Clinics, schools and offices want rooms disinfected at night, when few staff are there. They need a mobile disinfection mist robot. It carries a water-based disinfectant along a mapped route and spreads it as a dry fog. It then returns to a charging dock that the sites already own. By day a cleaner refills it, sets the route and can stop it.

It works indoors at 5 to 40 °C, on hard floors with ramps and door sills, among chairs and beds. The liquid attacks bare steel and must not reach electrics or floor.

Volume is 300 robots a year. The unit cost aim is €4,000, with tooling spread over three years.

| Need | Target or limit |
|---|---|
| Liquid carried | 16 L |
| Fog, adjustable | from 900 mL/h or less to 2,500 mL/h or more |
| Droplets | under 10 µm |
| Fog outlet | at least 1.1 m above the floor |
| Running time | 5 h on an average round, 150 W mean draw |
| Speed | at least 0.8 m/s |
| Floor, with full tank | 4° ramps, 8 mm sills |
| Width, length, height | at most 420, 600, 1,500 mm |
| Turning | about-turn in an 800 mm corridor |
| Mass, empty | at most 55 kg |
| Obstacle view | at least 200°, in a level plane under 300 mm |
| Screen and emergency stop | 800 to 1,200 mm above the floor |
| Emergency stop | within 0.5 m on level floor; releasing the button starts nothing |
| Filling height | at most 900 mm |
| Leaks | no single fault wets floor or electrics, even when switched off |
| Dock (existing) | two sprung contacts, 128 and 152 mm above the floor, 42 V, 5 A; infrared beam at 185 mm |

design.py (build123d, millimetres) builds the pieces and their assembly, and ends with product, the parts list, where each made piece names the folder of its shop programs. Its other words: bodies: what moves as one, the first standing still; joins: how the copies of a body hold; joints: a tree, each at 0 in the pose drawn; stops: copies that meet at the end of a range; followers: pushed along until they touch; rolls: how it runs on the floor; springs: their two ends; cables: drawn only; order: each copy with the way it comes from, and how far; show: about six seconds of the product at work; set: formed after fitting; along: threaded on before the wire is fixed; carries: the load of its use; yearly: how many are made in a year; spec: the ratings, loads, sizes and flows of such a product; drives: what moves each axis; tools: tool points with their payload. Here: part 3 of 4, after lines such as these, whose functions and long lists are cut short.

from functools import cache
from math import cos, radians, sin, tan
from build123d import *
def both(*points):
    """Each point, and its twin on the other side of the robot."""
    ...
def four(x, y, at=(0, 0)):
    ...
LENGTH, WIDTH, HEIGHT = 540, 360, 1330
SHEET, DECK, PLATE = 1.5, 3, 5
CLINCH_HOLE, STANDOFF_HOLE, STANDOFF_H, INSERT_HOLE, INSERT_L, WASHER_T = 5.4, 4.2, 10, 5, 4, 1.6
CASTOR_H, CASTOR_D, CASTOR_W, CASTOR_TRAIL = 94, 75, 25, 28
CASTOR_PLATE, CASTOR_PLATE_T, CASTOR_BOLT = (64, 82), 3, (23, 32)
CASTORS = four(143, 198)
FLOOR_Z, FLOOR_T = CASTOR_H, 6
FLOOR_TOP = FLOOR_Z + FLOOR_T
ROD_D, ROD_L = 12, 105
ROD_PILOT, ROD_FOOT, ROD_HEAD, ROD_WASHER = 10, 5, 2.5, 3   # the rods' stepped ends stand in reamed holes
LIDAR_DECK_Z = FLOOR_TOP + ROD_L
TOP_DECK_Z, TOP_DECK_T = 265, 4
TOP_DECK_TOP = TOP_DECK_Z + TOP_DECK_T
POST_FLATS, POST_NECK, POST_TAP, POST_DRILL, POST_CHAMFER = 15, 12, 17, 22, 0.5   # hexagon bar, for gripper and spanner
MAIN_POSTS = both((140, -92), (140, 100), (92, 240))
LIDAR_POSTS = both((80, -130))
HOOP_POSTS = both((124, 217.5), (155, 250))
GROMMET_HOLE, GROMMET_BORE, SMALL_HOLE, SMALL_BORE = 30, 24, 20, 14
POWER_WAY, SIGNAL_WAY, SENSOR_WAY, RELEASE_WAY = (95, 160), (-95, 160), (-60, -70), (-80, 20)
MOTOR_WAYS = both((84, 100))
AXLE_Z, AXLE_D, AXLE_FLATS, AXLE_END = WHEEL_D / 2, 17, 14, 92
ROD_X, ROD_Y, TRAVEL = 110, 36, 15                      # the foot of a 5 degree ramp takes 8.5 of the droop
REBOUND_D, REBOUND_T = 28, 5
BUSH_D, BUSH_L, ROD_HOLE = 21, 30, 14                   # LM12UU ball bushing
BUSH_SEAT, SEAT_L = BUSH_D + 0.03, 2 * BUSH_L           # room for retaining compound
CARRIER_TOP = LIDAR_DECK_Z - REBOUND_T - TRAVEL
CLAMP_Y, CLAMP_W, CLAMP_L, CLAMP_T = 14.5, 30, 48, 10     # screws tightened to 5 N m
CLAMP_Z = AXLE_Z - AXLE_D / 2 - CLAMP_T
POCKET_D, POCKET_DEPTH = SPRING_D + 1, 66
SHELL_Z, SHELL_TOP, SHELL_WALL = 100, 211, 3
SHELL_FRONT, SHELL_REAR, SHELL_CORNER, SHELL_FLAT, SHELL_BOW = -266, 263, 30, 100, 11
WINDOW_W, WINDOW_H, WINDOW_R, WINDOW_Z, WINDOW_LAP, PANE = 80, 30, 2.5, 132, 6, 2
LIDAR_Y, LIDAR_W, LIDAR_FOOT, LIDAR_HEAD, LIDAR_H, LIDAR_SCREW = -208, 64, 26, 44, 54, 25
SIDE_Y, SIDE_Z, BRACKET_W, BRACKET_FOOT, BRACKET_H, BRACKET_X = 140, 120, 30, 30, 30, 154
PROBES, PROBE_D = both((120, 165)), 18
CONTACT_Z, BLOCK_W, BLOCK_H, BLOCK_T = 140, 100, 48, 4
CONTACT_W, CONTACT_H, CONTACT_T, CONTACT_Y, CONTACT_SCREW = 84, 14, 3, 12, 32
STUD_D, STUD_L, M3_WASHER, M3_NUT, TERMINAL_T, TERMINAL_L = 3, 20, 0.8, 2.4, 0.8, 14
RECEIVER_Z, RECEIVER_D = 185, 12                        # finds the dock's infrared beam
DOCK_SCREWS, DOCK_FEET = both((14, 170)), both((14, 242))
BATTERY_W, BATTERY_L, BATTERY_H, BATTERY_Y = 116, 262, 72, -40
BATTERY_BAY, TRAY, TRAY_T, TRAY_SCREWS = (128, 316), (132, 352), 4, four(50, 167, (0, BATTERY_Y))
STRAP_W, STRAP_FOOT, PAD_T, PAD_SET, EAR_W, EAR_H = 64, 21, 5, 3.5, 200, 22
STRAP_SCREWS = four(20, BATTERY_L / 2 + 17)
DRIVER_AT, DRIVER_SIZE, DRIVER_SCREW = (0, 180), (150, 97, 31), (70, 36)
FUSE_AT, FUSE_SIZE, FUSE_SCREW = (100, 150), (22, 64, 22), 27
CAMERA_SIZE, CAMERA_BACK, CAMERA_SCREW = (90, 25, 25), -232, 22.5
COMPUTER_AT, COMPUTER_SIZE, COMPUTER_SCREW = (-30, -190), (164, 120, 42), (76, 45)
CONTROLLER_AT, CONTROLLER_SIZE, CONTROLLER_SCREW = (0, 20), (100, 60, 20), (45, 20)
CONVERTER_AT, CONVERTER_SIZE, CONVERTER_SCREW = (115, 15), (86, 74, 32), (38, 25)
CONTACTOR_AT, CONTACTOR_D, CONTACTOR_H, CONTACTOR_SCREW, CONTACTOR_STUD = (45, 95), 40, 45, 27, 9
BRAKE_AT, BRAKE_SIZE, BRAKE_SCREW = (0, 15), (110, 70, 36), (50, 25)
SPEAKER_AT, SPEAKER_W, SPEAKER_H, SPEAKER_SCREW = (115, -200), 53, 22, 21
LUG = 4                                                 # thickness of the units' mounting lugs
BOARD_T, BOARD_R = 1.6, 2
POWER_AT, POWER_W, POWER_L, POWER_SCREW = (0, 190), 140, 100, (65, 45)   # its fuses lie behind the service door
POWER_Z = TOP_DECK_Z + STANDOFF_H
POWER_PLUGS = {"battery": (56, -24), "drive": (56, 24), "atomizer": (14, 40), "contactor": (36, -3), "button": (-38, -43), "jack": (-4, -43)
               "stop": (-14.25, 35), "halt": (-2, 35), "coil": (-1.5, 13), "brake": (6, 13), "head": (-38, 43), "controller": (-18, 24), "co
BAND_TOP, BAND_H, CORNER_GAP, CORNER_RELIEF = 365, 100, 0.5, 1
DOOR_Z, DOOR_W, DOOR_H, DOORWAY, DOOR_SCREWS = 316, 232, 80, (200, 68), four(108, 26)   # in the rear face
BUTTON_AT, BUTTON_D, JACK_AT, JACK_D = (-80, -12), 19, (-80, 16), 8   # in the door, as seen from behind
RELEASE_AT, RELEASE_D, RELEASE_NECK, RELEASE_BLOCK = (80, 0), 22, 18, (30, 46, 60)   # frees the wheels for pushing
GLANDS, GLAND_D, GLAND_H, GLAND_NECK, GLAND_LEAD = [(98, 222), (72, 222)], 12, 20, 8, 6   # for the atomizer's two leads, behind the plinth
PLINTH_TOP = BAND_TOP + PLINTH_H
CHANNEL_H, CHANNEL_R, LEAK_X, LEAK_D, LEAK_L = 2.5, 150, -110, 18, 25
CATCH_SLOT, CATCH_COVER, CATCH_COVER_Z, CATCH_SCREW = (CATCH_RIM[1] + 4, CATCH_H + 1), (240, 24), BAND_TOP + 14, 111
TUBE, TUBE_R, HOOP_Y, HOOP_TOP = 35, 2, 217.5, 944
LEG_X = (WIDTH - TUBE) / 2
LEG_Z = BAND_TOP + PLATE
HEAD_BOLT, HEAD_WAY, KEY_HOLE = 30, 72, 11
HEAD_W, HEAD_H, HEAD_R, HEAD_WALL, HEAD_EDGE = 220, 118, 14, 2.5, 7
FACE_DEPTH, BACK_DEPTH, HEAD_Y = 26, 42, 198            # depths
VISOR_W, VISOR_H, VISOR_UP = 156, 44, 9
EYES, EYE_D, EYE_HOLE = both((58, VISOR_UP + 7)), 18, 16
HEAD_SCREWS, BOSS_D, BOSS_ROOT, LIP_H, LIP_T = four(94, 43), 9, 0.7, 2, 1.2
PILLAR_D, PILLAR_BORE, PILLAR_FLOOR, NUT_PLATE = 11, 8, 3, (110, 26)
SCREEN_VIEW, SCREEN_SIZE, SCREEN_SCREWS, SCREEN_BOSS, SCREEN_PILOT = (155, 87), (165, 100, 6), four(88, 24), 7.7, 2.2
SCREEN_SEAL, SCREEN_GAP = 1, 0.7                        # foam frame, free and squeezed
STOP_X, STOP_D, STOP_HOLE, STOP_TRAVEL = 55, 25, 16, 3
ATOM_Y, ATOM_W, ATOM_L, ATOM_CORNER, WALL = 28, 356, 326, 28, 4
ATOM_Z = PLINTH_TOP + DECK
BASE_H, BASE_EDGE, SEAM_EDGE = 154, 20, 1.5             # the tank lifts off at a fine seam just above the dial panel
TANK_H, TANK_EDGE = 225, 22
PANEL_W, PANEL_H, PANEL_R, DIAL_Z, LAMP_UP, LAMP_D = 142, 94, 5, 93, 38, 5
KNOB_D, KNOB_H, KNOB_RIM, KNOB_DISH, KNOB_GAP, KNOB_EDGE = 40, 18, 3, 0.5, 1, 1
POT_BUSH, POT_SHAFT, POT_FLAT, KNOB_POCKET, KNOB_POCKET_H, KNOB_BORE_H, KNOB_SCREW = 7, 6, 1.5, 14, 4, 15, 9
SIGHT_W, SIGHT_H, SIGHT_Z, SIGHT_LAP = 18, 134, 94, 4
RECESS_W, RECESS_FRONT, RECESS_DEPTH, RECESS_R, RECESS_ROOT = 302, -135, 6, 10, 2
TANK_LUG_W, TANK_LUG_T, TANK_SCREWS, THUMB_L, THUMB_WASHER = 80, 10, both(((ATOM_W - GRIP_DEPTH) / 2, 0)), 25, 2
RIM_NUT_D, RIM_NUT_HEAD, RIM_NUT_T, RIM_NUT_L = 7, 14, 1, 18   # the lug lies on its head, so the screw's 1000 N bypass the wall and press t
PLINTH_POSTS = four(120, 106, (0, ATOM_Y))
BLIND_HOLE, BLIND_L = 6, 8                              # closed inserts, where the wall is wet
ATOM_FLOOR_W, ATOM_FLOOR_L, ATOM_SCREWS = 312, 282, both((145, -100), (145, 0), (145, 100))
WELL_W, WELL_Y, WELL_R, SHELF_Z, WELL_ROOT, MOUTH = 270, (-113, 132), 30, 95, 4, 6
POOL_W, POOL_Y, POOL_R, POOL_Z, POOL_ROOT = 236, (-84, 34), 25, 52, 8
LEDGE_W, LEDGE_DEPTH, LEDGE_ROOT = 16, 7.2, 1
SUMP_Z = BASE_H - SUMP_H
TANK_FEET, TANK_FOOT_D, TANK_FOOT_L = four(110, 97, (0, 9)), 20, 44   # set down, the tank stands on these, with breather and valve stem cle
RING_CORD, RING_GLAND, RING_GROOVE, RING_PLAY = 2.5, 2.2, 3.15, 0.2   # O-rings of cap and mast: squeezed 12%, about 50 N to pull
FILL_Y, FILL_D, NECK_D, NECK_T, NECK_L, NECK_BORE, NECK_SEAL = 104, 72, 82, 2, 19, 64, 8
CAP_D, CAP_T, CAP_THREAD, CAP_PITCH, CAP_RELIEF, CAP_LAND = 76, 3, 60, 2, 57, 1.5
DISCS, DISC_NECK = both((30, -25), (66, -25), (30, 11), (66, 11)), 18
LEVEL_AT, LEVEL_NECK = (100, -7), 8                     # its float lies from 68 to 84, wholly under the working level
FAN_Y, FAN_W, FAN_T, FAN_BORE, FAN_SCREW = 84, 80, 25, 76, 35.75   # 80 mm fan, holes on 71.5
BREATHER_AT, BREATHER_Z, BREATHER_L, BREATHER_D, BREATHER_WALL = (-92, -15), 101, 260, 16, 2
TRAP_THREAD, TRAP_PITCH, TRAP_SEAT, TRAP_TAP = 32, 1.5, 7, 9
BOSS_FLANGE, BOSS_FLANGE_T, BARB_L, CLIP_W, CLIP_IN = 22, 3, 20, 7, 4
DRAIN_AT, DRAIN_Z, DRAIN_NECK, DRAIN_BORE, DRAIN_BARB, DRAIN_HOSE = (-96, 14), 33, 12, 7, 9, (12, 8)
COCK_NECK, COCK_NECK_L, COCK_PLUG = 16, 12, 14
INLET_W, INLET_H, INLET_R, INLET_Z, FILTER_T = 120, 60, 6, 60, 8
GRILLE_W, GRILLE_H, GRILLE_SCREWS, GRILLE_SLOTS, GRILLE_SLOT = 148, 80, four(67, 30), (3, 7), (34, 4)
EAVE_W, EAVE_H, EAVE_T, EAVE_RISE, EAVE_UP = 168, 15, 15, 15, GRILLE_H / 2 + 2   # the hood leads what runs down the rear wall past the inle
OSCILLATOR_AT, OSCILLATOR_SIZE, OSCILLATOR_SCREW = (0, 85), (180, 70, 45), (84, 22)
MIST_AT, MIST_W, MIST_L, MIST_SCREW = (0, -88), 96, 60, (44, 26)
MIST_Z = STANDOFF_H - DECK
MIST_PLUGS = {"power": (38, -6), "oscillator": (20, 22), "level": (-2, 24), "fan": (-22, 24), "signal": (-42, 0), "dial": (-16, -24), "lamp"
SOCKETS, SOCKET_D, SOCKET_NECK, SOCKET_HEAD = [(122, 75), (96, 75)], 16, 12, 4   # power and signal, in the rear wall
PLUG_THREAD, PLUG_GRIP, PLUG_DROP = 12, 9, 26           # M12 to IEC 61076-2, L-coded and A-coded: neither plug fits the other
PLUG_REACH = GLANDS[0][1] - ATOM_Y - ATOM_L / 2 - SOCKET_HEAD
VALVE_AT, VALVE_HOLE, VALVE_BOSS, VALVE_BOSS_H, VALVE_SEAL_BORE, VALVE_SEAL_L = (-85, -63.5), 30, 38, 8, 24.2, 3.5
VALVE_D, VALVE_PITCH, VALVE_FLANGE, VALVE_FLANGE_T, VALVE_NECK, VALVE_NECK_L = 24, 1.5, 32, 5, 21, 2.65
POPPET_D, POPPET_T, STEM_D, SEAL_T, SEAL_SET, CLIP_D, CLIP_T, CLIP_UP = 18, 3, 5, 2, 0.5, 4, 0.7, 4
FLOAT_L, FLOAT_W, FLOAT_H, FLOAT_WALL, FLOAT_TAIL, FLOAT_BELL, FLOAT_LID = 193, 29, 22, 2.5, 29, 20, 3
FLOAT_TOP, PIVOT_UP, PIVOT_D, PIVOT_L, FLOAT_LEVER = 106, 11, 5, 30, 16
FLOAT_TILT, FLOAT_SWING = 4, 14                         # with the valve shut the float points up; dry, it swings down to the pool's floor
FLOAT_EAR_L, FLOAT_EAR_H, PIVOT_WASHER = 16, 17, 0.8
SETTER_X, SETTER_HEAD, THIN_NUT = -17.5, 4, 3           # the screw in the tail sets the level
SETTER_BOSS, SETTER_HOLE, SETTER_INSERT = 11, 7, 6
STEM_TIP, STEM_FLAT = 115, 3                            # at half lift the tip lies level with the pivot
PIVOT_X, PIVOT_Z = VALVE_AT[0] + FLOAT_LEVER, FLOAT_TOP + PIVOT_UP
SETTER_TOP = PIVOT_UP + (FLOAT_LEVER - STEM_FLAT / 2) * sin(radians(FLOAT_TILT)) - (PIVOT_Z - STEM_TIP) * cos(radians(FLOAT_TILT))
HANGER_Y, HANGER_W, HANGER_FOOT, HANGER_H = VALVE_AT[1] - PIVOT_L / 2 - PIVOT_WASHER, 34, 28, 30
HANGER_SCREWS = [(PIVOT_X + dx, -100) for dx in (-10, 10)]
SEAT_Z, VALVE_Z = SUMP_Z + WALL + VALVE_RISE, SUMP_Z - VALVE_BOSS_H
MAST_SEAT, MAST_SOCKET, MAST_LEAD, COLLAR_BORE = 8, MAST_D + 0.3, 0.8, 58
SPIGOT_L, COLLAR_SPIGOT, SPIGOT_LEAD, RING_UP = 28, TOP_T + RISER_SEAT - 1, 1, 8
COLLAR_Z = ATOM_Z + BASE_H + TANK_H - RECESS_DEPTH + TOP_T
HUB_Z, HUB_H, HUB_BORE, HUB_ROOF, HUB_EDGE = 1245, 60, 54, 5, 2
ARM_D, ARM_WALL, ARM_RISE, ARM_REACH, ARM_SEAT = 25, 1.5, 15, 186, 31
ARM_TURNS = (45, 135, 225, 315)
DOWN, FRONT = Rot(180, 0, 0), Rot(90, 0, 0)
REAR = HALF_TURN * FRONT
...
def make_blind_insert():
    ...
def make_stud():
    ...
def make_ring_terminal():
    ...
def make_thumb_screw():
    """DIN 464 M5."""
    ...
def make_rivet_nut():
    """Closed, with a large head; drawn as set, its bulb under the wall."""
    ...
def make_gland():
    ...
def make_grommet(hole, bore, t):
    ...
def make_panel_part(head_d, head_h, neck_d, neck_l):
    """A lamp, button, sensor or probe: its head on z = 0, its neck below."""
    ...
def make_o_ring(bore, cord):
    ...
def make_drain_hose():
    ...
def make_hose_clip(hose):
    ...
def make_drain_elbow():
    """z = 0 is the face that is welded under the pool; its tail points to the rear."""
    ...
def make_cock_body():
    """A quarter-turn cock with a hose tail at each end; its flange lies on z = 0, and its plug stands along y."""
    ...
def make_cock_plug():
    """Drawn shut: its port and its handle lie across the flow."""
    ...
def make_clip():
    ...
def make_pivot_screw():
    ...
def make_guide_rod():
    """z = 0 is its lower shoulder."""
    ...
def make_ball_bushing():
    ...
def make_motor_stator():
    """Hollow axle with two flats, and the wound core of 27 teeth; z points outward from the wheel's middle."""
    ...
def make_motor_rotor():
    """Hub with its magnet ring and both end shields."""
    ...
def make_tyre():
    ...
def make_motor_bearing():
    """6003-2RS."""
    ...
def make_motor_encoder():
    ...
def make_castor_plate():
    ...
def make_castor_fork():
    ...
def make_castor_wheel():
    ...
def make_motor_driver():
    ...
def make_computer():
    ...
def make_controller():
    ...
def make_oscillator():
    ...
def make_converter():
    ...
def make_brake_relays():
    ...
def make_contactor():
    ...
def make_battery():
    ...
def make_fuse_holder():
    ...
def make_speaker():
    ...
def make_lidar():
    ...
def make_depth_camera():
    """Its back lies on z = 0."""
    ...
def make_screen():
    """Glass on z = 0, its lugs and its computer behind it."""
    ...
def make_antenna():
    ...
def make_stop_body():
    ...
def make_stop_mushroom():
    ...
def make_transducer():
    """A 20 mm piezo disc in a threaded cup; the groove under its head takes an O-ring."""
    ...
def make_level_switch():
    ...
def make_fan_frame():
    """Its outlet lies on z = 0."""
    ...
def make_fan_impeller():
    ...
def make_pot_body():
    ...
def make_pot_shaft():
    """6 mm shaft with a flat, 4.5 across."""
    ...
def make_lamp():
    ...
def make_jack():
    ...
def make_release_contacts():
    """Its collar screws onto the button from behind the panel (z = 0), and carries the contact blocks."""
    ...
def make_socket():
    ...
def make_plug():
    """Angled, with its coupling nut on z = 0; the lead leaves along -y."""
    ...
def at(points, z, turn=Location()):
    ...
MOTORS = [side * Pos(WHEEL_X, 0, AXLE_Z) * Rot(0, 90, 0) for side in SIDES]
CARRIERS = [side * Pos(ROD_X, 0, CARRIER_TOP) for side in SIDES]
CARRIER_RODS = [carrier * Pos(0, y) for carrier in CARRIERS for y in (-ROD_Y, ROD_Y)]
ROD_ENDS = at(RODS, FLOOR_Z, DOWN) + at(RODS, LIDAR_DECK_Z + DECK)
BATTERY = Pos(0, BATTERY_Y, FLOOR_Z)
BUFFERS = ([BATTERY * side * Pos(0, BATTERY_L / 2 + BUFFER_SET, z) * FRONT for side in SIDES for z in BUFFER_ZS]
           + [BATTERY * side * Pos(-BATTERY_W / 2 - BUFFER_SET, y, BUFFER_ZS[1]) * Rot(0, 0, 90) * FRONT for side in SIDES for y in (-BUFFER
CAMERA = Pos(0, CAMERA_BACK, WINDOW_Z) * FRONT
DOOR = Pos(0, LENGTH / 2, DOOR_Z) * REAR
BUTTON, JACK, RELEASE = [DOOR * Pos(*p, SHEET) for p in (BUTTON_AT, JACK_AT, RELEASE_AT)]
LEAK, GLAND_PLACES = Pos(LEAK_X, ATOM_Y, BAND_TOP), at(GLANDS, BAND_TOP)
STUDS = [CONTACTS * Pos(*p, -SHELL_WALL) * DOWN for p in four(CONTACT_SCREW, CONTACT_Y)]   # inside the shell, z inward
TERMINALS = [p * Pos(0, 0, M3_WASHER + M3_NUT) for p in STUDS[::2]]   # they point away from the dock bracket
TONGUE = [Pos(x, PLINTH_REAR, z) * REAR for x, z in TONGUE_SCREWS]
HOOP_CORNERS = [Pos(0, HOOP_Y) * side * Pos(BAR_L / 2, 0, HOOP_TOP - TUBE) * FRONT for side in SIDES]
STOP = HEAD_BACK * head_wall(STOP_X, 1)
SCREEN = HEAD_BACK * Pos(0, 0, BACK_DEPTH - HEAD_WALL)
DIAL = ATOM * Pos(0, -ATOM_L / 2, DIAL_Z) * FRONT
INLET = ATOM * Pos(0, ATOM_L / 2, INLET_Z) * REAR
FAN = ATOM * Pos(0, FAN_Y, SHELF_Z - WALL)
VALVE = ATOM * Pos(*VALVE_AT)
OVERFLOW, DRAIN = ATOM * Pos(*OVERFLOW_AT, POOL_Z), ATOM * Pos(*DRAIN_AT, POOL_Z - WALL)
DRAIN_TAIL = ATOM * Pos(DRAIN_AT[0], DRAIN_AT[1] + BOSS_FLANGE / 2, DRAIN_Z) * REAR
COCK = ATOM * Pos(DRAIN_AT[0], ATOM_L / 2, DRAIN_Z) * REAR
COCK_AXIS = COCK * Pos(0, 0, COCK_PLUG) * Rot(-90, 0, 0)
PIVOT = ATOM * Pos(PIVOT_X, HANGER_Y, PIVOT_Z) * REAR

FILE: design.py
FLOAT = ATOM * Pos(PIVOT_X, VALVE_AT[1], PIVOT_Z) * Rot(0, -FLOAT_TILT, 0) * Pos(0, 0, -PIVOT_UP)
BREATHER = ATOM * Pos(*BREATHER_AT, BREATHER_Z)
MAST = Pos(0, ATOM_Y)
TANK_ROOF = TANK * Pos(0, 0, TANK_H - RECESS_DEPTH)
FILLER = TANK_ROOF * Pos(0, FILL_Y, NECK_T)
POOL_PLACES = [ATOM * Pos(*p, POOL_Z) for p in DISCS + [LEVEL_AT]]
SOCKET_PLACES = [ATOM * Pos(x, ATOM_L / 2, z) * REAR for x, z in SOCKETS]


def behind(place, depth):
    """The place on the far side of a wall of that thickness, facing the other way."""
    return place * Pos(0, 0, -depth) * DOWN


# ---------------------------------------------------------------- harness
def lead(d, colour, *corners, first="frame"):
    """A cable along straight runs between the corners, bent to 3.6 diameters."""
    points = [Vector(c) for c in corners]
    ways = [(b - a).normalized() for a, b in zip(points, points[1:])]
    through = [(points[0], ways[0])]
    for corner, before, after in zip(points[1:], ways, ways[1:]):
        cut = 3.6 * d * tan(radians(before.get_angle(after)) / 2)
        if (corner - before * cut - through[-1][0]).length > 1:
            through.append((corner - before * cut, before))
        through.append((corner + after * cut, after))
    through.append((points[-1], ways[-1]))
    return {"d": d, "finish": f"{colour} rubber", "through": [[first if k == 0 else "frame", [round(v, 2) for v in p], [round(v, 3) for v in w]] for k, (p, w) in enumerate(through)]}


def spot(place, x=0, y=0, z=0):
    return tuple((place * Pos(x, y, z)).position)


def rise(point, z):
    """From a terminal straight up or down to the height z."""
    return [point, (point[0], point[1], z)]


def fall(point, z):
    return rise(point, z)[::-1]


def way(hole, dx, dy, z0, z1):
    """Through a hole in a deck, off its middle, from one height to another."""
    return [(hole[0] + dx, hole[1] + dy, z) for z in (z0, z1)]


def power(plug, dx=0, dy=0):
    return spot(Pos(*POWER_AT, POWER_Z + BOARD_T) * Pos(*POWER_PLUGS[plug]), dx, dy)


def mist(plug):
    return spot(ATOM * Pos(*MIST_AT, MIST_Z + BOARD_T), *MIST_PLUGS[plug])


def atom(x, y, z):
    return spot(ATOM, x, y, z)


def up_the_hoop(side, dy, z):
    """From under the band cover through a leg and the bar into the head."""
    y = HOOP_Y + dy
    return [(side * LEG_X, HOOP_Y - 45, z), (side * LEG_X, y, z), (side * LEG_X, y, HOOP_TOP - 24), (side * HEAD_WAY, y, HOOP_TOP - 24)]


def to_the_atomizer(k, z):
    """From under the band cover through a gland to a plug, with slack to draw that off."""
    (x, y), plug = GLANDS[k], spot(SOCKET_PLACES[k], 0, -PLUG_DROP, SOCKET_HEAD + PLUG_REACH)
    return [(x, y, z), (x, y, BAND_TOP + GLAND_H + 10), *fall(plug, plug[2] - 10)]

def harness():
    battery, fuse, driver = FLOOR_Z + BATTERY_H, FLOOR_TOP + FUSE_SIZE[2], FLOOR_TOP + DRIVER_SIZE[2]
    controller, computer_rear = TOP_DECK_TOP + CONTROLLER_SIZE[2], COMPUTER_AT[1] + COMPUTER_SIZE[1] / 2
    oscillator = OSCILLATOR_AT[1] - OSCILLATOR_SIZE[1] / 2
    socket = [spot(p, z=-SOCKET_NECK) for p in SOCKET_PLACES]
    release = lambda x, y, depth=0: spot(RELEASE, x, y, depth - SHEET - RELEASE_BLOCK[2])
    screen = lambda x, y: spot(SCREEN, x, y, -SCREEN_GAP - SCREEN_SIZE[2] - 14)
    brake, converter = BRAKE_AT[1] + BRAKE_SIZE[1] / 2, CONVERTER_AT[1] + CONVERTER_SIZE[1] / 2
    cables = [
        lead(4, "red", *rise((40, 80, battery), 196), *fall((FUSE_AT[0], FUSE_AT[1] - 12, fuse), 196)),
        lead(4, "red", *rise((FUSE_AT[0], FUSE_AT[1] + 13, fuse), 320), *fall(power("battery", dy=-3.6), 320)),
        lead(4, "black", *rise((51, 80, battery), 225), *way(POWER_WAY, -4, 5, 225, 312), *fall(power("battery", dy=3.6), 312)),
        lead(6, "orange", *rise(power("drive"), 335), *way(POWER_WAY, 0, -5, 335, 185), *fall((30, 210, driver), 185)),
        lead(4, "grey", *rise((-25, 38, controller), 325), *way(SIGNAL_WAY, 5, -5, 325, 180), *fall((-30, 210, driver), 180)),
        lead(3, "yellow", *rise(power("halt"), 352), *way(POWER_WAY, -7.5, -2, 352, 170), *fall((0, 215, driver), 170)),
        lead(3, "yellow", *rise(power("brake"), 340), *way(POWER_WAY, 7.5, -4, 340, 248), (0, 90, 248), (0, 72, 232), (0, brake, 232)),
        lead(3, "yellow", *rise(power("coil"), 312), (15, 150, 312), (CONTACTOR_AT[0], 135, 290), (CONTACTOR_AT[0], CONTACTOR_AT[1] + CONTACTOR_D / 2, 290)),
        lead(5, "black", *rise(power("controller"), 318), *fall((-10, 38, controller), 318)),
        lead(4, "black", *rise(power("computer"), 310), (-48, -40, 310), (-30, -80, 295), (-30, computer_rear, 295)),
        lead(4, "blue", *rise((0, 0, controller), 315), (0, -50, 315), (0, -85, 290), (0, computer_rear, 290)),
        lead(5, "blue", *rise((0, LIDAR_Y, LIDAR_DECK_Z + DECK), 187), (-30, -130, 187), *way(SENSOR_WAY, 4, 0, 187, 298), (SENSOR_WAY[0] + 4, computer_rear, 298)),
        lead(4, "black", (-CAMERA_SIZE[0] / 2, CAMERA_BACK - 12, WINDOW_Z), (-95, CAMERA_BACK - 12, WINDOW_Z), (-95, -170, 190), (-95, -105, 190),
             *way(SENSOR_WAY, -5, 0, 190, 288), (SENSOR_WAY[0] - 5, computer_rear, 288)),
        lead(3, "black", *rise((*SPEAKER_AT, TOP_DECK_TOP + SPEAKER_H), 305), (80, -100, 305), (25, -100, 298), (25, computer_rear, 298)),
        lead(5, "blue", (12, computer_rear, 285), (12, -100, 285), (40, -60, 335), (150, 0, 340), (150, 100, 325), *up_the_hoop(1, 3, 325),
             (HEAD_WAY, HOOP_Y + 3, 980), (42, HOOP_Y + 5, 980)),
        lead(4, "black", *rise(power("head"), 345), (110, 165, 345), *up_the_hoop(1, -3, 335), (HEAD_WAY, HOOP_Y - 3, 995), (42, HOOP_Y + 4, 995)),
        lead(4, "yellow", *rise(power("stop"), DOOR_Z + 10), release(-RELEASE_BLOCK[0] / 2, 10, 15)),
        lead(4, "yellow", release(0, 17), release(0, 17, -30), *up_the_hoop(-1, 0, 335), (-HEAD_WAY, HOOP_Y, 975), (-STOP_X, HOOP_Y, 1005), spot(STOP, z=-30)),
        lead(8, "black", release(0, 0), *way(RELEASE_WAY, 0, 0, DOOR_Z, 228), (6 - BRAKE_SCREW[0], RELEASE_WAY[1], 228)),
        lead(3, "grey", *rise(spot(LEAK, z=-LEAK_L), 326), *fall((-25, 2, controller), 326)),
        lead(4, "black", *rise(power("button"), 326), (-8, 184, 326), (16, 198, 313), (38, 227, 313), spot(BUTTON, z=-46), spot(BUTTON, z=-30)),
        lead(4, "black", *rise(power("jack"), 320), (22, 200, 320), (45, 242, 318), spot(JACK, z=-29.5), spot(JACK, z=-13)),
        lead(3, "grey", spot(RECEIVER, z=-16), (0, 228, RECEIVER_Z), *way(SIGNAL_WAY, 0.5, 0, 205, 345), *fall((29, 38, controller), 345)),
        lead(6, "orange", *rise(power("atomizer"), 328), (100, 115, 328), (100, 85, 283), (100, converter, 283)),
        lead(GLAND_LEAD, "black", (130, converter, 283), (130, 80, 283), (138, 120, 295), (138, 155, 295), (98, 190, 320), *to_the_atomizer(0, 320)),
        lead(GLAND_LEAD, "grey", *rise((25, 2, controller), 315), (76, 50, 315), (76, 110, 298), (76, 175, 298), *to_the_atomizer(1, 322)),
        lead(5, "orange", socket[0], spot(SOCKET_PLACES[0], z=-45), atom(140, 60, 40), atom(140, -94, 40), *fall(mist("power"), ATOM_Z + 40)),
        lead(4, "grey", socket[1], spot(SOCKET_PLACES[1], z=-45), atom(128, 50, 34), atom(128, -76, 34), *fall(mist("signal"), ATOM_Z + 34)),
        lead(4, "red", *rise(mist("oscillator"), ATOM_Z + 26), atom(48, -40, 26), atom(48, oscillator, 26)),
        lead(3, "black", *rise(mist("level"), ATOM_Z + 38), atom(55, -55, 38), atom(95, -50, 16), *fall(spot(POOL_PLACES[-1], z=-14), ATOM_Z + 16)),
        lead(3, "black", *rise(mist("fan"), ATOM_Z + 28), atom(-48, -45, 28), atom(-48, 30, 28), atom(-60, 43, 45), atom(-60, 60, 80), atom(-FAN_W / 2, 60, 80)),
        lead(3, "grey", *rise(mist("dial"), ATOM_Z + 60), atom(0, -130, DIAL_Z), spot(DIAL, z=-WALL - 9)),
        lead(3, "grey", *rise(mist("lamp"), ATOM_Z + 55), atom(14, -132, 90), atom(0, -132, DIAL_Z + LAMP_UP), spot(DIAL, 0, LAMP_UP, -WALL - 5)),
    ]
    for side, body, hole in zip((1, -1), ("left carrier", "right carrier"), MOTOR_WAYS):
        cables += [
            lead(6, "black", (side * AXLE_END, 0, AXLE_Z), (side * 70, 0, AXLE_Z), (side * 70, 50, 58), *way(hole, 0, 0, 58, 234), (side * 36, hole[1], 234), (side * 36, brake, 234), first=body),
            lead(6, "black", (side * 20, brake, 222), *fall((side * 20, 165, driver), 222)),
            lead(4, "red", *rise(power("contactor", dy=side * 5), 340), *fall((CONTACTOR_AT[0] + side * CONTACTOR_STUD, CONTACTOR_AT[1], TOP_DECK_TOP + CONTACTOR_H + 5), 340)),
        ]
    for k, (place, colour, terminal) in enumerate(zip(PROBE_PLACES, ("black", "red"), TERMINALS)):
        probe, barrel = spot(place, z=-18), spot(terminal, TERMINAL_L, 0, 1.75)
        cables += [
            lead(3, "grey", probe, (probe[0], 205, probe[2]), *way(SIGNAL_WAY, -5, 6 * k - 6, 215, 335 + 5 * k), *fall((5 + 12 * k, 38, controller), 335 + 5 * k)),
            lead(3, colour, barrel, *rise((barrel[0] - 19 + 5 * k, *barrel[1:]), 225 + 6 * k), *way(SIGNAL_WAY, 5 - 6 * k, 5 + k, 225 + 6 * k, 300 + 5 * k),
                 *fall(power("dock", dx=2.5 - 5 * k), 300 + 5 * k)),
        ]
    for side, (x, y) in zip((1, -1), EYES):
        cables += [
            lead(2, "black", spot(HEAD, x, y, FACE_DEPTH - 16), spot(HEAD, x, y, -2), spot(HEAD, side * 30, y - 4, -2), screen(-side * 30, y - 4)),
            lead(1.5, "grey", spot(HEAD, side * 25, -36, FACE_DEPTH - HEAD_WALL - 1), spot(HEAD, side * 25, -36, 8), spot(HEAD, side * 15, -25, -8), screen(-side * 15, -25)),
        ]
    for x, y in DISCS:                                  # these leads climb to the oscillator, so that drops fall off them over the catch tray
        z = 6 if y < 0 else 20
        cables += [lead(3, "white", *rise(atom(x, y, POOL_Z - 14), ATOM_Z + z), atom(x, oscillator - 8, z + 10), atom(x, oscillator, z + 10))]
    return cables


# ---------------------------------------------------------------- words for the product
def n(name, *numbers):
    """The copies of a piece with these numbers."""
    return [f"{name}-{k}" for k in numbers]


def every(name, count):
    return n(name, *range(1, count + 1))


def made(folder, material, finish, **more):
    return {"folder": folder, "material": material, "finish": finish, **more}


def bought(name, finish=None, grams=None, material=None, threads=None):
    return {k: v for k, v in {"bought": name, "finish": finish, "grams": grams, "material": material, "threads": threads}.items() if v}


def thread(male, d, pitch, z0, z1, points=((0, 0),)):
    return [{"male": male, "d": d, "pitch": pitch, "from": [x, y, z0], "to": [x, y, z1]} for x, y in points]


def lock_nut(d, pitch, height, material="brass C360"):
    return bought(f"lock nut M{round(d)} x {pitch}", "chrome" if "brass" in material else "black plastic", None, material, thread(False, d, pitch, 0, height))


def put(copies, way=None, travel=40, **more):
    step = {"put": [copies] if isinstance(copies, str) else copies, **more}
    return {**step, "from": [round(v, 4) for v in way], "travel": travel} if way else step


def group(name, *steps):
    return {"group": name, "steps": list(steps)}


def out(place, sign=1):
    """The way that a place faces."""
    return list(place.z_axis.direction * sign)


def hinge(name, on, point, axis, **more):
    return {"name": name, "type": "hinge", "on": on, "moves": name, "at": list(point), "axis": list(axis), **more}


def slide(name, moves, point, axis, reach, **more):
    return {"name": name, "type": "slide", "on": "frame", "moves": moves, "at": list(point), "axis": list(axis), "range": reach, **more}


ABOVE, BELOW, AHEAD, BEHIND = (0, 0, 1), (0, 0, -1), (0, -1, 0), (0, 1, 0)
HANDS = ((1, "left", 1), (2, "right", -1))
WHITE, COVER, BLACK, GLASS = "#e8eae9 plastic", "#dde0df paint", "#17181a plastic", "#15181d plastic"
MOTOR = "hub servo motor 5.5 inch 36 V 150 W, 5 N m, with 1024-line encoder"
CASTOR = "swivel castor 75 x 25 polyurethane, plate 64 x 82, 60 kg"
FAN_UNIT = "waterproof brushless fan motor 80 x 80 x 25, 12 V 3 W, IP68"
DIAL_UNIT = "potentiometer 10k, 270 deg, 6 mm flatted shaft"
STOP_UNIT = "emergency stop button 16 mm, latching, normally closed, 3 A, IP65 with panel seal"
COCK_UNIT = "quarter-turn drain cock, PP, M16 bulkhead, two 8 mm hose tails"
BLIND_INSERT = bought("closed heat-set insert M4 x 8, stainless A4", "stainless steel", None, "stainless steel 316", thread(False, 4, 0.7, 0, 1 - BLIND_L))
SOCKET_THREADS = thread(True, SOCKET_D, 1.5, 0, -SOCKET_NECK) + thread(True, PLUG_THREAD, 1, SOCKET_HEAD, SOCKET_HEAD + PLUG_GRIP)
PLUG_THREADS = thread(False, PLUG_THREAD, 1, 0, PLUG_GRIP + 2)


if __name__ == "__main__":
    cap_m6, cap_m4 = make_screw("cap", 6, 16), make_screw("cap", 4, 6)
    assembly = Compound(children=[
        Pos(0, 0, FLOOR_Z) * make_floor_plate(),  # Floor plate-1
        *[p * make_castor_plate() for p in at(CASTORS, CASTOR_H)],  # Castor plate
        *[p * make_castor_fork() for p in at(CASTORS, CASTOR_H)],  # Castor fork
        *[Pos(x, y + CASTOR_TRAIL, CASTOR_D / 2) * Rot(0, 90, 0) * make_castor_wheel() for x, y in CASTORS],  # Castor wheel
        *[p * make_screw("hexagon", 6, 10) for c in CASTORS for p in at(four(*CASTOR_BOLT, c), CASTOR_H - CASTOR_PLATE_T, DOWN)],  # Castor bolt
        *[p * make_main_post() for p in at(MAIN_POSTS, FLOOR_TOP)],  # Main post
        *[p * make_lidar_post() for p in at(LIDAR_POSTS, FLOOR_TOP)],  # Lidar post
        *[p * Pos(0, 0, FLOOR_TOP - CARRIER_TOP) * make_guide_rod() for p in CARRIER_RODS],  # Guide rod
        *[p * cap_m6 for p in at(MAIN_POSTS + LIDAR_POSTS, FLOOR_Z, DOWN)],  # Floor screw
        *[p * make_washer(6.4, 17, ROD_WASHER) for p in ROD_ENDS],  # Rod washer
        *[p * Pos(0, 0, ROD_WASHER) * cap_m6 for p in ROD_ENDS],  # Rod screw
        *[p * Pos(0, 0, z - CARRIER_TOP) * make_rebound_washer() for z in (FLOOR_TOP, LIDAR_DECK_Z - REBOUND_T) for p in CARRIER_RODS],  # Rebound washer
        *[p * make_wheel_carrier() for p in CARRIERS],  # Wheel carrier
        *[p * Pos(0, 0, z) * make_ball_bushing() for p in CARRIER_RODS for z in (-SEAT_L, -BUSH_L)],  # Ball bushing
        *[p * Pos(0, 0, -POCKET_DEPTH) * make_wheel_spring() for p in CARRIERS],  # Wheel spring
        *[p * make_spring_seat() for p in at(both((ROD_X, 0)), LIDAR_DECK_Z)],  # Spring seat
        *[p * make_motor_stator() for p in MOTORS],  # Motor stator
        *[p * Pos(0, 0, -6) * make_motor_encoder() for p in MOTORS],  # Motor encoder
        *[p * Pos(0, 0, z) * make_motor_bearing() for p in MOTORS for z in (-20, 10)],  # Motor bearing
        *[p * make_motor_rotor() for p in MOTORS],  # Motor rotor
        *[p * make_tyre() for p in MOTORS],  # Tyre
        *[side * Pos(ROD_X, 0, CLAMP_Z) * make_axle_clamp() for side in SIDES],  # Axle clamp
        *[side * Pos(ROD_X, y, CLAMP_Z) * DOWN * make_screw("cap", 6, 25) for side in SIDES for y in (-CLAMP_Y, CLAMP_Y)],  # Clamp screw
        *[p * make_grommet(SMALL_HOLE, SMALL_BORE, FLOOR_T) for p in at(MOTOR_WAYS, FLOOR_Z)],  # Motor grommet
        BATTERY * Pos(0, 0, -TRAY_T) * make_battery_tray(),  # Battery tray-1
        BATTERY * make_battery(),  # Battery-1
        BATTERY * Pos(0, 0, BATTERY_H + PAD_SET - PAD_T) * make_battery_pad(),  # Battery pad-1
        *[p * make_battery_buffer() for p in BUFFERS],  # Battery buffer
        BATTERY * make_battery_strap(),  # Battery strap-1
        *[BATTERY * p * cap_m4 for p in at(STRAP_SCREWS, SHEET)],  # Strap screw
        *[p * make_screw("cap", 5, 10) for p in at(TRAY_SCREWS, FLOOR_Z - TRAY_T, DOWN)],  # Tray screw
        Pos(0, CAMERA_BACK, FLOOR_TOP) * make_camera_bracket(),  # Camera bracket-1
        CAMERA * make_depth_camera(),  # Depth camera-1
        *[behind(CAMERA * Pos(*p), SHEET) * make_screw("cap", 3, 6) for p in both((CAMERA_SCREW, 0))],  # Camera screw
        *[Pos(0, SIDE_Y, FLOOR_TOP) * side * Pos(WIDTH / 2 - SHELL_WALL, 0) * make_shell_bracket() for side in SIDES],  # Shell bracket
        *[behind(p, SHELL_WALL + SHEET) * make_clinch_nut() for p in SIDE_PLACES],  # Bracket nut
        *[p * cap_m4 for p in at(FLOOR_SCREWS, FLOOR_TOP + SHEET)],  # Bracket screw
        DOCK * make_dock_bracket(),  # Dock bracket-1
        *[behind(p, SHELL_WALL + DECK) * make_clinch_nut() for p in DOCK_PLACES],  # Dock nut
        *[p * make_screw("cap", 4, 8) for p in at(DOCK_FEET, FLOOR_TOP + DECK)],  # Dock screw
        Pos(*DRIVER_AT, FLOOR_TOP) * make_motor_driver(),  # Motor driver-1
        Pos(*FUSE_AT, FLOOR_TOP) * make_fuse_holder(),  # Fuse holder-1
        *[p * make_screw("cap", 4, 8) for p in at(FLOOR_LUGS, FLOOR_TOP + LUG)],  # Driver screw
        Pos(0, 0, LIDAR_DECK_Z) * make_lidar_deck(),  # Lidar deck-1
        Pos(0, LIDAR_Y, LIDAR_DECK_Z + DECK) * make_lidar(),  # Lidar-1
        *[p * make_screw("cap", 3, 8) for p in at(four(LIDAR_SCREW, LIDAR_SCREW, (0, LIDAR_Y)), LIDAR_DECK_Z, DOWN)],  # Lidar screw
        Pos(*SENSOR_WAY, LIDAR_DECK_Z) * make_grommet(GROMMET_HOLE, GROMMET_BORE, DECK),  # Lidar grommet-1
        *[p * make_grommet(GROMMET_HOLE, GROMMET_BORE, TOP_DECK_T) for p in at([SENSOR_WAY, POWER_WAY, SIGNAL_WAY], TOP_DECK_Z)],  # Deck grommet
        Pos(*RELEASE_WAY, TOP_DECK_Z) * make_grommet(SMALL_HOLE, SMALL_BORE, TOP_DECK_T),  # Release grommet-1
        Pos(*BRAKE_AT, LIDAR_DECK_Z + DECK) * make_brake_relays(),  # Brake relays-1
        *[p * make_screw("cap", 4, 8) for p in at(four(*BRAKE_SCREW, BRAKE_AT), LIDAR_DECK_Z + DECK + LUG)],  # Relay screw
        Pos(0, 0, SHELL_Z) * make_lower_shell(),  # Lower shell-1
        behind(shell_wall(0, -SHELL_FRONT, 0, WINDOW_Z), SHELL_WALL) * make_front_window(),  # Front window-1
        CONTACTS * make_contact_block(),  # Contact block-1
        *[CONTACTS * Pos(0, y, BLOCK_T) * make_charging_contact() for y in (CONTACT_Y, -CONTACT_Y)],  # Charging contact
        *[CONTACTS * Pos(*p, BLOCK_T + CONTACT_T) * DOWN * make_stud() for p in four(CONTACT_SCREW, CONTACT_Y)],  # Contact stud
        *[p * make_washer(3.2, 9, M3_WASHER) for p in STUDS],  # Contact washer
        *[p * Pos(0, 0, M3_WASHER) * make_nut(STUD_D, 5.5, M3_NUT) for p in STUDS],  # Contact nut
        *[p * make_ring_terminal() for p in TERMINALS],  # Ring terminal
        *[p * Pos(0, 0, TERMINAL_T) * make_nut(STUD_D, 5.5, M3_NUT) for p in TERMINALS],  # Terminal nut
        RECEIVER * make_panel_part(RECEIVER_D + 4, 2, RECEIVER_D + 0.6, 16),  # Dock receiver-1
        *[p * make_panel_part(PROBE_D + 5, 2, PROBE_D + 0.6, 18) for p in PROBE_PLACES],  # Ultrasonic probe
        *[p * make_washer(6.4, 18, WASHER_T) for p in at(LIDAR_POSTS, SHELL_TOP)],  # Shell washer
        *[p * make_screw("button", 6, 16) for p in at(LIDAR_POSTS, SHELL_TOP + WASHER_T)],  # Shell top screw
        *[p * make_screw("button", 4, 8) for p in SIDE_PLACES],  # Shell side screw
        *[p * make_screw("button", 4, 10) for p in DOCK_PLACES],  # Shell rear screw
        Pos(0, 0, TOP_DECK_Z) * make_top_deck(),  # Top deck-1
        *[p * make_plinth_post() for p in at(PLINTH_POSTS, TOP_DECK_TOP)],  # Plinth post
        *[p * make_hoop_post() for p in at(HOOP_POSTS, TOP_DECK_TOP)],  # Hoop post
        *[p * cap_m6 for p in at(PLINTH_POSTS + HOOP_POSTS, TOP_DECK_Z, DOWN)],  # Post screw
        *[p * cap_m6 for p in at(MAIN_POSTS, TOP_DECK_TOP)],  # Deck screw
        *[p * make_standoff() for p in at(four(*POWER_SCREW, POWER_AT), TOP_DECK_Z)],  # Power standoff
        Pos(*POWER_AT, POWER_Z) * make_power_board(),  # Power board-1
        *[p * make_screw("cap", 3, 6) for p in at(four(*POWER_SCREW, POWER_AT), POWER_Z + BOARD_T)],  # Power board screw
        Pos(*COMPUTER_AT, TOP_DECK_TOP) * make_computer(),  # Computer-1
        Pos(*CONTROLLER_AT, TOP_DECK_TOP) * make_controller(),  # Controller-1
        Pos(*SPEAKER_AT, TOP_DECK_TOP) * make_speaker(),  # Speaker-1
        Pos(*CONVERTER_AT, TOP_DECK_TOP) * make_converter(),  # Converter-1
        Pos(*CONTACTOR_AT, TOP_DECK_TOP) * make_contactor(),  # Contactor-1
        *[p * make_screw("cap", 4, 8) for p in at(DECK_LUGS, TOP_DECK_TOP + LUG)],  # Unit screw
        Pos(0, 0, BAND_TOP) * make_band_cover(),  # Band cover-1
        *[p * make_grommet(SMALL_HOLE, SMALL_BORE, SHEET) for p in at(both((LEG_X, HOOP_Y)), BAND_TOP - SHEET)],  # Hoop grommet
        *[p * make_post_collar() for p in at(PLINTH_POSTS, BAND_TOP)],  # Post collar
        *[p * make_gland() for p in GLAND_PLACES],  # Cable gland
        *[behind(p, SHEET) * make_nut(GLAND_D, 17, 5) for p in GLAND_PLACES],  # Gland nut
        LEAK * make_panel_part(LEAK_D + 6, 1.5, LEAK_D, LEAK_L),  # Leak sensor-1
        behind(LEAK, SHEET) * make_nut(LEAK_D, 24, 4),  # Sensor nut-1
        *[behind(DOOR * Pos(*p), SHEET) * make_clinch_nut() for p in DOOR_SCREWS],  # Door nut
        DOOR * make_service_door(),  # Service door-1
        *[DOOR * Pos(*p, SHEET) * make_screw("button", 4, 8) for p in DOOR_SCREWS],  # Door screw
        BUTTON * make_panel_part(BUTTON_D + 3, 2, BUTTON_D, 30),  # Power button-1
        behind(BUTTON, SHEET) * make_nut(BUTTON_D, 22, 3),  # Button nut-1
        JACK * make_jack(),  # Charging jack-1
        behind(JACK, SHEET) * make_nut(JACK_D, 13, 4),  # Jack nut-1
        RELEASE * make_panel_part(RELEASE_D + 4, 2, RELEASE_D, RELEASE_NECK),  # Release button-1
        behind(RELEASE, SHEET) * make_release_contacts(),  # Release contacts-1
        Pos(0, ATOM_Y, PLINTH_TOP) * make_plinth(),  # Plinth-1
        *[behind(p, SHEET) * make_clinch_nut() for p in TONGUE],  # Plinth nut
        *[p * cap_m6 for p in at(PLINTH_POSTS, PLINTH_TOP)],  # Plinth screw
        Pos(0, ATOM_Y, BAND_TOP) * make_catch_tray(),  # Catch tray-1
        *[behind(CATCH_DOOR * Pos(*p), SHEET) * make_clinch_nut() for p in both((CATCH_SCREW, 0))],  # Cover nut
        CATCH_DOOR * make_catch_cover(),  # Catch cover-1
        *[CATCH_DOOR * Pos(*p, SHEET) * make_screw("button", 4, 8) for p in both((CATCH_SCREW, 0))],  # Cover screw
        *[p * make_hoop_foot() for p in (Pos(LEG_X, HOOP_Y, BAND_TOP), Pos(-LEG_X, HOOP_Y, LEG_Z) * Rot(0, 180, 0))],  # Hoop foot
        *[p * make_hoop_leg() for p in at(both((LEG_X, HOOP_Y)), LEG_Z)],  # Hoop leg
        Pos(0, HOOP_Y, HOOP_TOP - TUBE / 2) * make_hoop_bar(),  # Hoop bar-1
        *[p * Pos(0, 0, z) * make_hoop_cheek() for p in HOOP_CORNERS for z in (TUBE / 2 - SHEET, -TUBE / 2)],  # Hoop cheek
        *[p * make_hoop_cap() for p in HOOP_CORNERS],  # Hoop cap
        *[p * cap_m6 for p in at(HOOP_POSTS, LEG_Z)],  # Hoop screw
        HEAD_BACK * make_head_back(),  # Head back-1
        *[p * make_screw("button", 5, 10) for p in at(both((HEAD_BOLT, HOOP_Y)), HOOP_TOP - SHEET, DOWN)],  # Head bolt
        Pos(0, HOOP_Y, HOOP_TOP + HEAD_WALL) * make_head_plate(),  # Head plate-1
        *[p * make_grommet(SMALL_HOLE, SMALL_BORE, SHEET + HEAD_WALL) for p in at(both((HEAD_WAY, HOOP_Y)), HOOP_TOP - SHEET)],  # Head grommet
        SCREEN * Pos(0, 0, -SCREEN_SEAL) * make_screen_gasket(),  # Screen gasket-1
        SCREEN * Pos(0, 0, -SCREEN_GAP) * make_screen(),  # Screen-1
        *[behind(SCREEN * Pos(*p), SCREEN_BOSS + 3) * make_screw("tapping", 2.9, 9.5) for p in SCREEN_SCREWS],  # Screen screw
        STOP * make_stop_body(),  # Stop body-1
        STOP * make_stop_mushroom(),  # Stop mushroom-1
        behind(STOP, HEAD_WALL) * make_nut(STOP_HOLE, 19, 3),  # Stop nut-1
        HEAD * make_head_face(),  # Head face-1
        *[HEAD * Pos(*p) * DOWN * make_insert() for p in HEAD_SCREWS],  # Head insert
        HEAD * Pos(0, VISOR_UP, FACE_DEPTH - PANE) * make_visor(),  # Visor-1
        *[HEAD * Pos(*p, FACE_DEPTH) * make_panel_part(EYE_D, 1.5, EYE_HOLE, 16) for p in EYES],  # Eye lamp
        *[behind(HEAD * Pos(*p, FACE_DEPTH), PANE + HEAD_WALL) * make_nut(EYE_HOLE, 19, 3) for p in EYES],  # Eye nut
        *[HEAD * Pos(*p, FACE_DEPTH - HEAD_WALL) * make_antenna() for p in both((50, -36))],  # Antenna
        *[HEAD_BACK * Pos(*p, PILLAR_FLOOR) * make_screw("cap", 4, 8) for p in HEAD_SCREWS],  # Head screw
        ATOM * make_atomizer_base(),  # Atomizer base-1
        *[ATOM * Pos(*p) * DOWN * make_insert() for p in ATOM_SCREWS],  # Floor insert
        *[ATOM * Pos(*p, SHELF_Z) * make_blind_insert() for p in HANGER_SCREWS],  # Shelf insert
        *[FAN * Pos(*p) * DOWN * make_blind_insert() for p in four(FAN_SCREW, FAN_SCREW)],  # Fan insert

        *[TANK * Pos(*p) * make_rivet_nut() for p in TANK_SCREWS],  # Rim insert
        FAN * Pos(0, 0, WALL) * make_air_chimney(),  # Air chimney-1
        OVERFLOW * make_overflow_pipe(),  # Overflow pipe-1
        OVERFLOW * make_overflow_trap(),  # Overflow trap-1
        DRAIN * make_drain_elbow(),  # Drain elbow-1
        DRAIN_TAIL * make_drain_hose(),  # Drain hose-1
        *[p * make_hose_clip(DRAIN_HOSE[0]) for p in (DRAIN_TAIL * Pos(0, 0, CLIP_IN), behind(COCK, COCK_NECK_L + CLIP_IN))],  # Drain clip
        COCK * make_cock_body(),  # Cock body-1
        COCK_AXIS * make_cock_plug(),  # Cock plug-1
        behind(COCK, WALL) * make_nut(COCK_NECK, 22, 4),  # Cock nut-1
        *[INLET * Pos(*p) * make_insert() for p in GRILLE_SCREWS],  # Grille insert
        *[p * make_transducer() for p in POOL_PLACES[:-1]],  # Transducer
        *[p * Pos(0, 0, 0.8) * make_o_ring(20, 2) for p in POOL_PLACES[:-1]],  # Transducer seal
        *[behind(p, WALL) * make_nut(DISC_NECK, 22, 5) for p in POOL_PLACES[:-1]],  # Transducer nut
        POOL_PLACES[-1] * make_level_switch(),  # Level switch-1
        POOL_PLACES[-1] * Pos(0, 0, 0.8) * make_o_ring(10, 2),  # Level seal-1
        behind(POOL_PLACES[-1], WALL) * make_nut(LEVEL_NECK, 13, 4),  # Level nut-1
        FAN * make_fan_frame(),  # Fan frame-1
        FAN * make_fan_impeller(),  # Fan impeller-1
        *[behind(FAN * Pos(*p), FAN_T) * make_screw("button", 4, 30) for p in four(FAN_SCREW, FAN_SCREW)],  # Fan screw
        ATOM * Pos(PIVOT_X, HANGER_Y, SHELF_Z) * make_float_hanger(),  # Float hanger-1
        behind(PIVOT, SHEET) * make_clinch_nut(),  # Pivot nut-1
        FLOAT * Pos(0, 0, -FLOAT_H) * make_float(),  # Float-1
        FLOAT * Pos(0, 0, -FLOAT_H - FLOAT_LID) * make_float_lid(),  # Float lid-1
        FLOAT * Pos(SETTER_X, 0, SETTER_TOP - SETTER_HEAD) * make_screw("hexagon", 6, 16),  # Level screw-1
        FLOAT * Pos(SETTER_X, 0) * make_insert(6, SETTER_HOLE, SETTER_INSERT),  # Float insert-1
        FLOAT * Pos(SETTER_X, 0) * make_nut(6, 10, THIN_NUT),  # Float nut-1
        PIVOT * make_washer(4.3, 9, PIVOT_WASHER),  # Pivot washer-1
        PIVOT * Pos(0, 0, PIVOT_WASHER) * make_pivot_screw(),  # Pivot screw-1
        *[ATOM * Pos(*p, SHELF_Z + SHEET) * make_screw("button", 4, 6) for p in HANGER_SCREWS],  # Hanger screw
        DIAL * Pos(0, 0, -PANE) * make_dial_panel(),  # Dial panel-1
        DIAL * Pos(0, 0, -WALL) * make_pot_body(),  # Dial body-1
        DIAL * Pos(0, 0, -WALL) * make_pot_shaft(),  # Dial shaft-1
        DIAL * make_nut(POT_BUSH, 10, 2),  # Dial nut-1
        DIAL * Pos(0, 0, KNOB_GAP) * make_knob(),  # Knob-1
        DIAL * Pos(0, -POT_FLAT - 16, KNOB_GAP + KNOB_SCREW) * FRONT * make_screw("set", 4, 16),  # Knob screw-1
        DIAL * Pos(0, LAMP_UP, -WALL - 1) * make_lamp(),  # Tank lamp-1
        *[p * Pos(0, 0, -FILTER_T) * make_air_filter() for p in (INLET, DOOR)],  # Air filter
        INLET * make_air_grille(),  # Air grille-1
        INLET * Pos(0, EAVE_UP) * make_inlet_hood(),  # Inlet hood-1
        *[INLET * Pos(*p, SHEET) * make_screw("button", 4, 6) for p in GRILLE_SCREWS],  # Grille screw
        ATOM * Pos(0, 0, BASE_H - LEDGE_DEPTH) * make_basin_gasket(),  # Basin gasket-1
        ATOM * Pos(0, 0, -DECK) * make_atomizer_floor(),  # Atomizer floor-1
        ATOM * Pos(*OSCILLATOR_AT) * make_oscillator(),  # Oscillator-1
        *[ATOM * p * make_clinch_nut() for p in at(four(*OSCILLATOR_SCREW, OSCILLATOR_AT), -DECK, DOWN)],  # Oscillator nut
        *[ATOM * p * make_screw("cap", 4, 10) for p in at(four(*OSCILLATOR_SCREW, OSCILLATOR_AT), LUG)],  # Oscillator screw
        *[ATOM * p * make_standoff() for p in at(four(*MIST_SCREW, MIST_AT), -DECK)],  # Mist standoff
        ATOM * Pos(*MIST_AT, MIST_Z) * make_mist_board(),  # Mist board-1
        *[ATOM * p * make_screw("cap", 3, 6) for p in at(four(*MIST_SCREW, MIST_AT), MIST_Z + BOARD_T)],  # Mist board screw
        SOCKET_PLACES[0] * make_socket(),  # Atomizer socket-1
        SOCKET_PLACES[0] * Pos(0, 0, SOCKET_HEAD) * make_plug(),  # Atomizer plug-1
        SOCKET_PLACES[1] * make_socket(),  # Signal socket-1
        SOCKET_PLACES[1] * Pos(0, 0, SOCKET_HEAD) * make_plug(),  # Signal plug-1
        *[behind(p, WALL) * make_nut(SOCKET_D, 19, 4) for p in SOCKET_PLACES],  # Socket nut
        *[ATOM * p * make_screw("button", 4, 8) for p in at(ATOM_SCREWS, -DECK, DOWN)],  # Atomizer screw
        *[p * Pos(0, 0, DECK) * make_screw("button", 4, 8) for p in TONGUE],  # Tongue screw
        TANK * make_tank(),  # Tank-1
        TANK * Pos(0, PANE - ATOM_L / 2, SIGHT_Z) * FRONT * make_level_window(),  # Level window-1
        BREATHER * make_breather_pipe(),  # Breather pipe-1
        *[TANK * Pos(*p, RIM_NUT_T) * make_tank_lug() for p in TANK_SCREWS],  # Tank lug
        *[TANK * Pos(*p, RIM_NUT_T + TANK_LUG_T) * make_washer(5.3, 15, THUMB_WASHER) for p in TANK_SCREWS],  # Thumb washer
        *[TANK * Pos(*p, RIM_NUT_T + TANK_LUG_T + THUMB_WASHER) * make_thumb_screw() for p in TANK_SCREWS],  # Thumb screw
        *[ATOM * p * make_tank_foot() for p in at(TANK_FEET, SUMP_Z - TANK_FOOT_L)],  # Tank foot
        VALVE * Pos(0, 0, VALVE_Z) * make_valve_boss(),  # Valve boss-1
        VALVE * Pos(0, 0, VALVE_Z) * make_valve_body(),  # Valve body-1
        VALVE * Pos(0, 0, VALVE_Z + VALVE_NECK_L / 2) * make_o_ring(VALVE_NECK, 2),  # Valve ring-1
        VALVE * Pos(0, 0, STEM_TIP) * make_valve_stem(),  # Valve stem-1
        VALVE * Pos(0, 0, SEAT_Z - SEAL_SET) * make_valve_seal(),  # Valve seal-1
        VALVE * Pos(0, 0, STEM_TIP + CLIP_UP + CLIP_T) * make_valve_spring(),  # Valve spring-1
        VALVE * Pos(0, 0, STEM_TIP + CLIP_UP) * make_clip(),  # Valve clip-1
        TANK_ROOF * make_top_panel(),  # Top panel-1
        FILLER * make_filler_neck(),  # Filler neck-1
        FILLER * make_fill_cap(),  # Fill cap-1
        FILLER * Pos(0, 0, -CAP_LAND - RING_GROOVE / 2) * make_o_ring(59, RING_CORD),  # Cap seal-1
        MAST * Pos(0, 0, COLLAR_Z) * make_collar(),  # Collar-1
        MAST * Pos(0, 0, COLLAR_Z - COLLAR_SPIGOT + RING_UP + RING_GROOVE / 2) * make_o_ring(66, RING_CORD),  # Mast seal-1
        MAST * Pos(0, 0, HUB_Z - SPIGOT_L + RING_UP + RING_GROOVE / 2) * make_o_ring(67, RING_CORD),  # Nozzle seal-1
        MAST * Pos(0, 0, COLLAR_Z + MAST_SEAT) * make_mast(),  # Mast-1
        MAST * Pos(0, 0, HUB_Z) * make_nozzle_hub(),  # Nozzle hub-1
        *[MAST * Pos(0, 0, HUB_Z) * arm_axis(turn) * Pos(0, 0, ARM_SEAT) * make_nozzle_arm() for turn in ARM_TURNS],  # Nozzle arm
    ])

product = {
    "name": "Mist disinfection robot",
    "yearly": 300,
    "pieces": {
        "Floor plate": made("floor_plate", "mild steel S235", "black paint"),
        "Lidar deck": made("lidar_deck", "mild steel S235", "grey paint"),
        "Top deck": made("top_deck", "mild steel S235", COVER),
        "Main post": made("main_post", "free-cutting steel 11SMnPb30", "zinc steel"),
        "Lidar post": made("lidar_post", "free-cutting steel 11SMnPb30", "zinc steel"),
        "Hoop post": made("hoop_post", "free-cutting steel 11SMnPb30", "zinc steel"),
        "Plinth post": made("plinth_post", "free-cutting steel 11SMnPb30", "zinc steel"),
        "Wheel carrier": made("wheel_carrier", "aluminium 6061-T6", "aluminium"),
        "Axle clamp": made("axle_clamp", "mild steel S235", "zinc steel"),
        "Wheel spring": made("wheel_spring", "spring steel", "blackened steel"),
        "Spring seat": made("spring_seat", "acetal (POM)", BLACK),
        "Rebound washer": made("rebound_washer", "rubber NR", "black rubber"),
        "Battery tray": made("battery_tray", "mild steel S235", "black paint"),
        "Battery strap": made("battery_strap", "steel DC01", "zinc steel"),
        "Battery pad": made("battery_pad", "foam", "black foam"),
        "Battery buffer": made("battery_buffer", "foam", "black foam"),
        "Camera bracket": made("camera_bracket", "steel DC01", "zinc steel"),
        "Shell bracket": made("shell_bracket", "steel DC01", "zinc steel"),
        "Dock bracket": made("dock_bracket", "mild steel S235", "zinc steel"),
        "Lower shell": made("lower_shell", "ABS", "#dfe3e3 plastic"),
        "Front window": made("front_window", "acrylic", GLASS),
        "Contact block": made("contact_block", "acetal (POM)", BLACK),
        "Charging contact": made("charging_contact", "copper", "nickel"),
        "Band cover": made("band_cover", "steel DC01", COVER),
        "Service door": made("service_door", "steel DC01", COVER),
        "Post collar": made("post_collar", "foam", "black foam"),
        "Plinth": made("plinth", "steel DC01", COVER),
        "Catch tray": made("catch_tray", "PP", WHITE),
        "Catch cover": made("catch_cover", "steel DC01", COVER),
        "Hoop foot": made("hoop_foot", "mild steel S235", COVER),
        "Hoop leg": made("hoop_leg", "mild steel S235", COVER),
        "Hoop bar": made("hoop_bar", "mild steel S235", COVER),
        "Hoop cheek": made("hoop_cheek", "steel DC01", COVER),
        "Hoop cap": made("hoop_cap", "steel DC01", COVER),
        "Head back": made("head_back", "ABS", "#cfd8dd plastic"),
        "Head face": made("head_face", "ABS", "#cfd8dd plastic"),
        "Head plate": made("head_plate", "mild steel S235", "zinc steel"),
        "Screen gasket": made("screen_gasket", "foam", "black foam"),
        "Visor": made("visor", "acrylic", GLASS),
        "Atomizer base": made("atomizer_base", "PP", WHITE),
        "Air chimney": made("air_chimney", "PP", WHITE),
        "Overflow pipe": made("overflow_pipe", "PP", WHITE, threads=thread(True, TRAP_THREAD, TRAP_PITCH, 0, TRAP_SEAT)),
        "Overflow trap": made("overflow_trap", "PP", WHITE, threads=thread(False, TRAP_THREAD, TRAP_PITCH, 0, TRAP_TAP)),
        "Inlet hood": made("inlet_hood", "PP", WHITE),
        "Atomizer floor": made("atomizer_floor", "aluminium 5052-H32", "black paint"),
        "Basin gasket": made("basin_gasket", "foam", "black foam"),
        "Air grille": made("air_grille", "stainless steel 304", COVER),
        "Air filter": made("air_filter", "foam", "black foam"),
        "Dial panel": made("dial_panel", "acrylic", GLASS),
        "Knob": made("knob", "aluminium 6061-T6", "aluminium"),
        "Float": made("float", "PP", WHITE),
        "Float lid": made("float_lid", "PP", WHITE),
        "Float hanger": made("float_hanger", "stainless steel 316", "stainless steel"),
        "Tank": made("tank", "PP", WHITE),
        "Breather pipe": made("breather_pipe", "PP", WHITE),
        "Level window": made("level_window", "PP", "#3a3133 plastic"),
        "Tank lug": made("tank_lug", "PP", WHITE),
        "Tank foot": made("tank_foot", "PP", WHITE),
        "Valve boss": made("valve_boss", "PP", WHITE, threads=thread(False, VALVE_D, VALVE_PITCH, VALVE_SEAL_L, VALVE_BOSS_H + WALL)),
        "Valve body": made("valve_body", "PP", WHITE, threads=thread(True, VALVE_D, VALVE_PITCH, VALVE_NECK_L, VALVE_BOSS_H + WALL)),
        "Valve stem": made("valve_stem", "stainless steel 316", "stainless steel"),
        "Valve seal": made("valve_seal", "foam", "black foam"),
        "Valve spring": made("valve_spring", "stainless steel 304", "stainless steel"),
        "Top panel": made("top_panel", "PP", "#33363c plastic"),
        "Filler neck": made("filler_neck", "PP", "#33363c plastic", threads=thread(False, CAP_THREAD, CAP_PITCH, -NECK_SEAL, -NECK_L)),
        "Fill cap": made("fill_cap", "PP", "#33363c plastic", threads=thread(True, CAP_THREAD, CAP_PITCH, CAP_LAND - NECK_SEAL - RING_GROOVE, -NECK_L)),
        "Collar": made("collar", "PVC", WHITE),
        "Mast": made("mast", "PVC", WHITE),
        "Nozzle hub": made("nozzle_hub", "PVC", WHITE),
        "Nozzle arm": made("nozzle_arm", "PVC", WHITE),
        "Power board": made("power_board", "FR4", "green"),
        "Mist board": made("mist_board", "FR4", "green"),

        "Motor stator": bought(MOTOR, "copper", 780, "steel C45"),
        "Motor encoder": bought(MOTOR, "green plastic", 25, "PA6"),
        "Motor bearing": bought(MOTOR, "steel", 40, "bearing steel 100Cr6"),
        "Motor rotor": bought(MOTOR, "black paint", 950, "mild steel S235"),
        "Tyre": bought(MOTOR, "black rubber", 300, "rubber"),
        "Castor plate": bought(CASTOR, "black paint", 150, "mild steel S235"),
        "Castor fork": bought(CASTOR, BLACK, 110, "PA6-GF30"),
        "Castor wheel": bought(CASTOR, "#2b2e36 plastic", 110, "PA6"),
        "Guide rod": bought("linear shaft 12 h6 x 105, hardened and ground, both ends stepped to 10 g6 and tapped M6", "steel", None, "bearing steel 100Cr6",
                            thread(False, 6, 1, -ROD_FOOT, POST_TAP - ROD_FOOT) + thread(False, 6, 1, ROD_L + ROD_HEAD, ROD_L + ROD_HEAD - POST_TAP)),
        "Ball bushing": bought("linear ball bushing LM12UU", "steel", 42, "bearing steel 100Cr6"),
        "Battery": bought("lithium-ion battery 10S8P 36 V 28 Ah with protection board and thermistor", "#2468c8 plastic", 4300, "PVC"),
        "Fuse holder": bought("fuse holder with 30 A 58 V fuse", BLACK, 35, "PA6"),
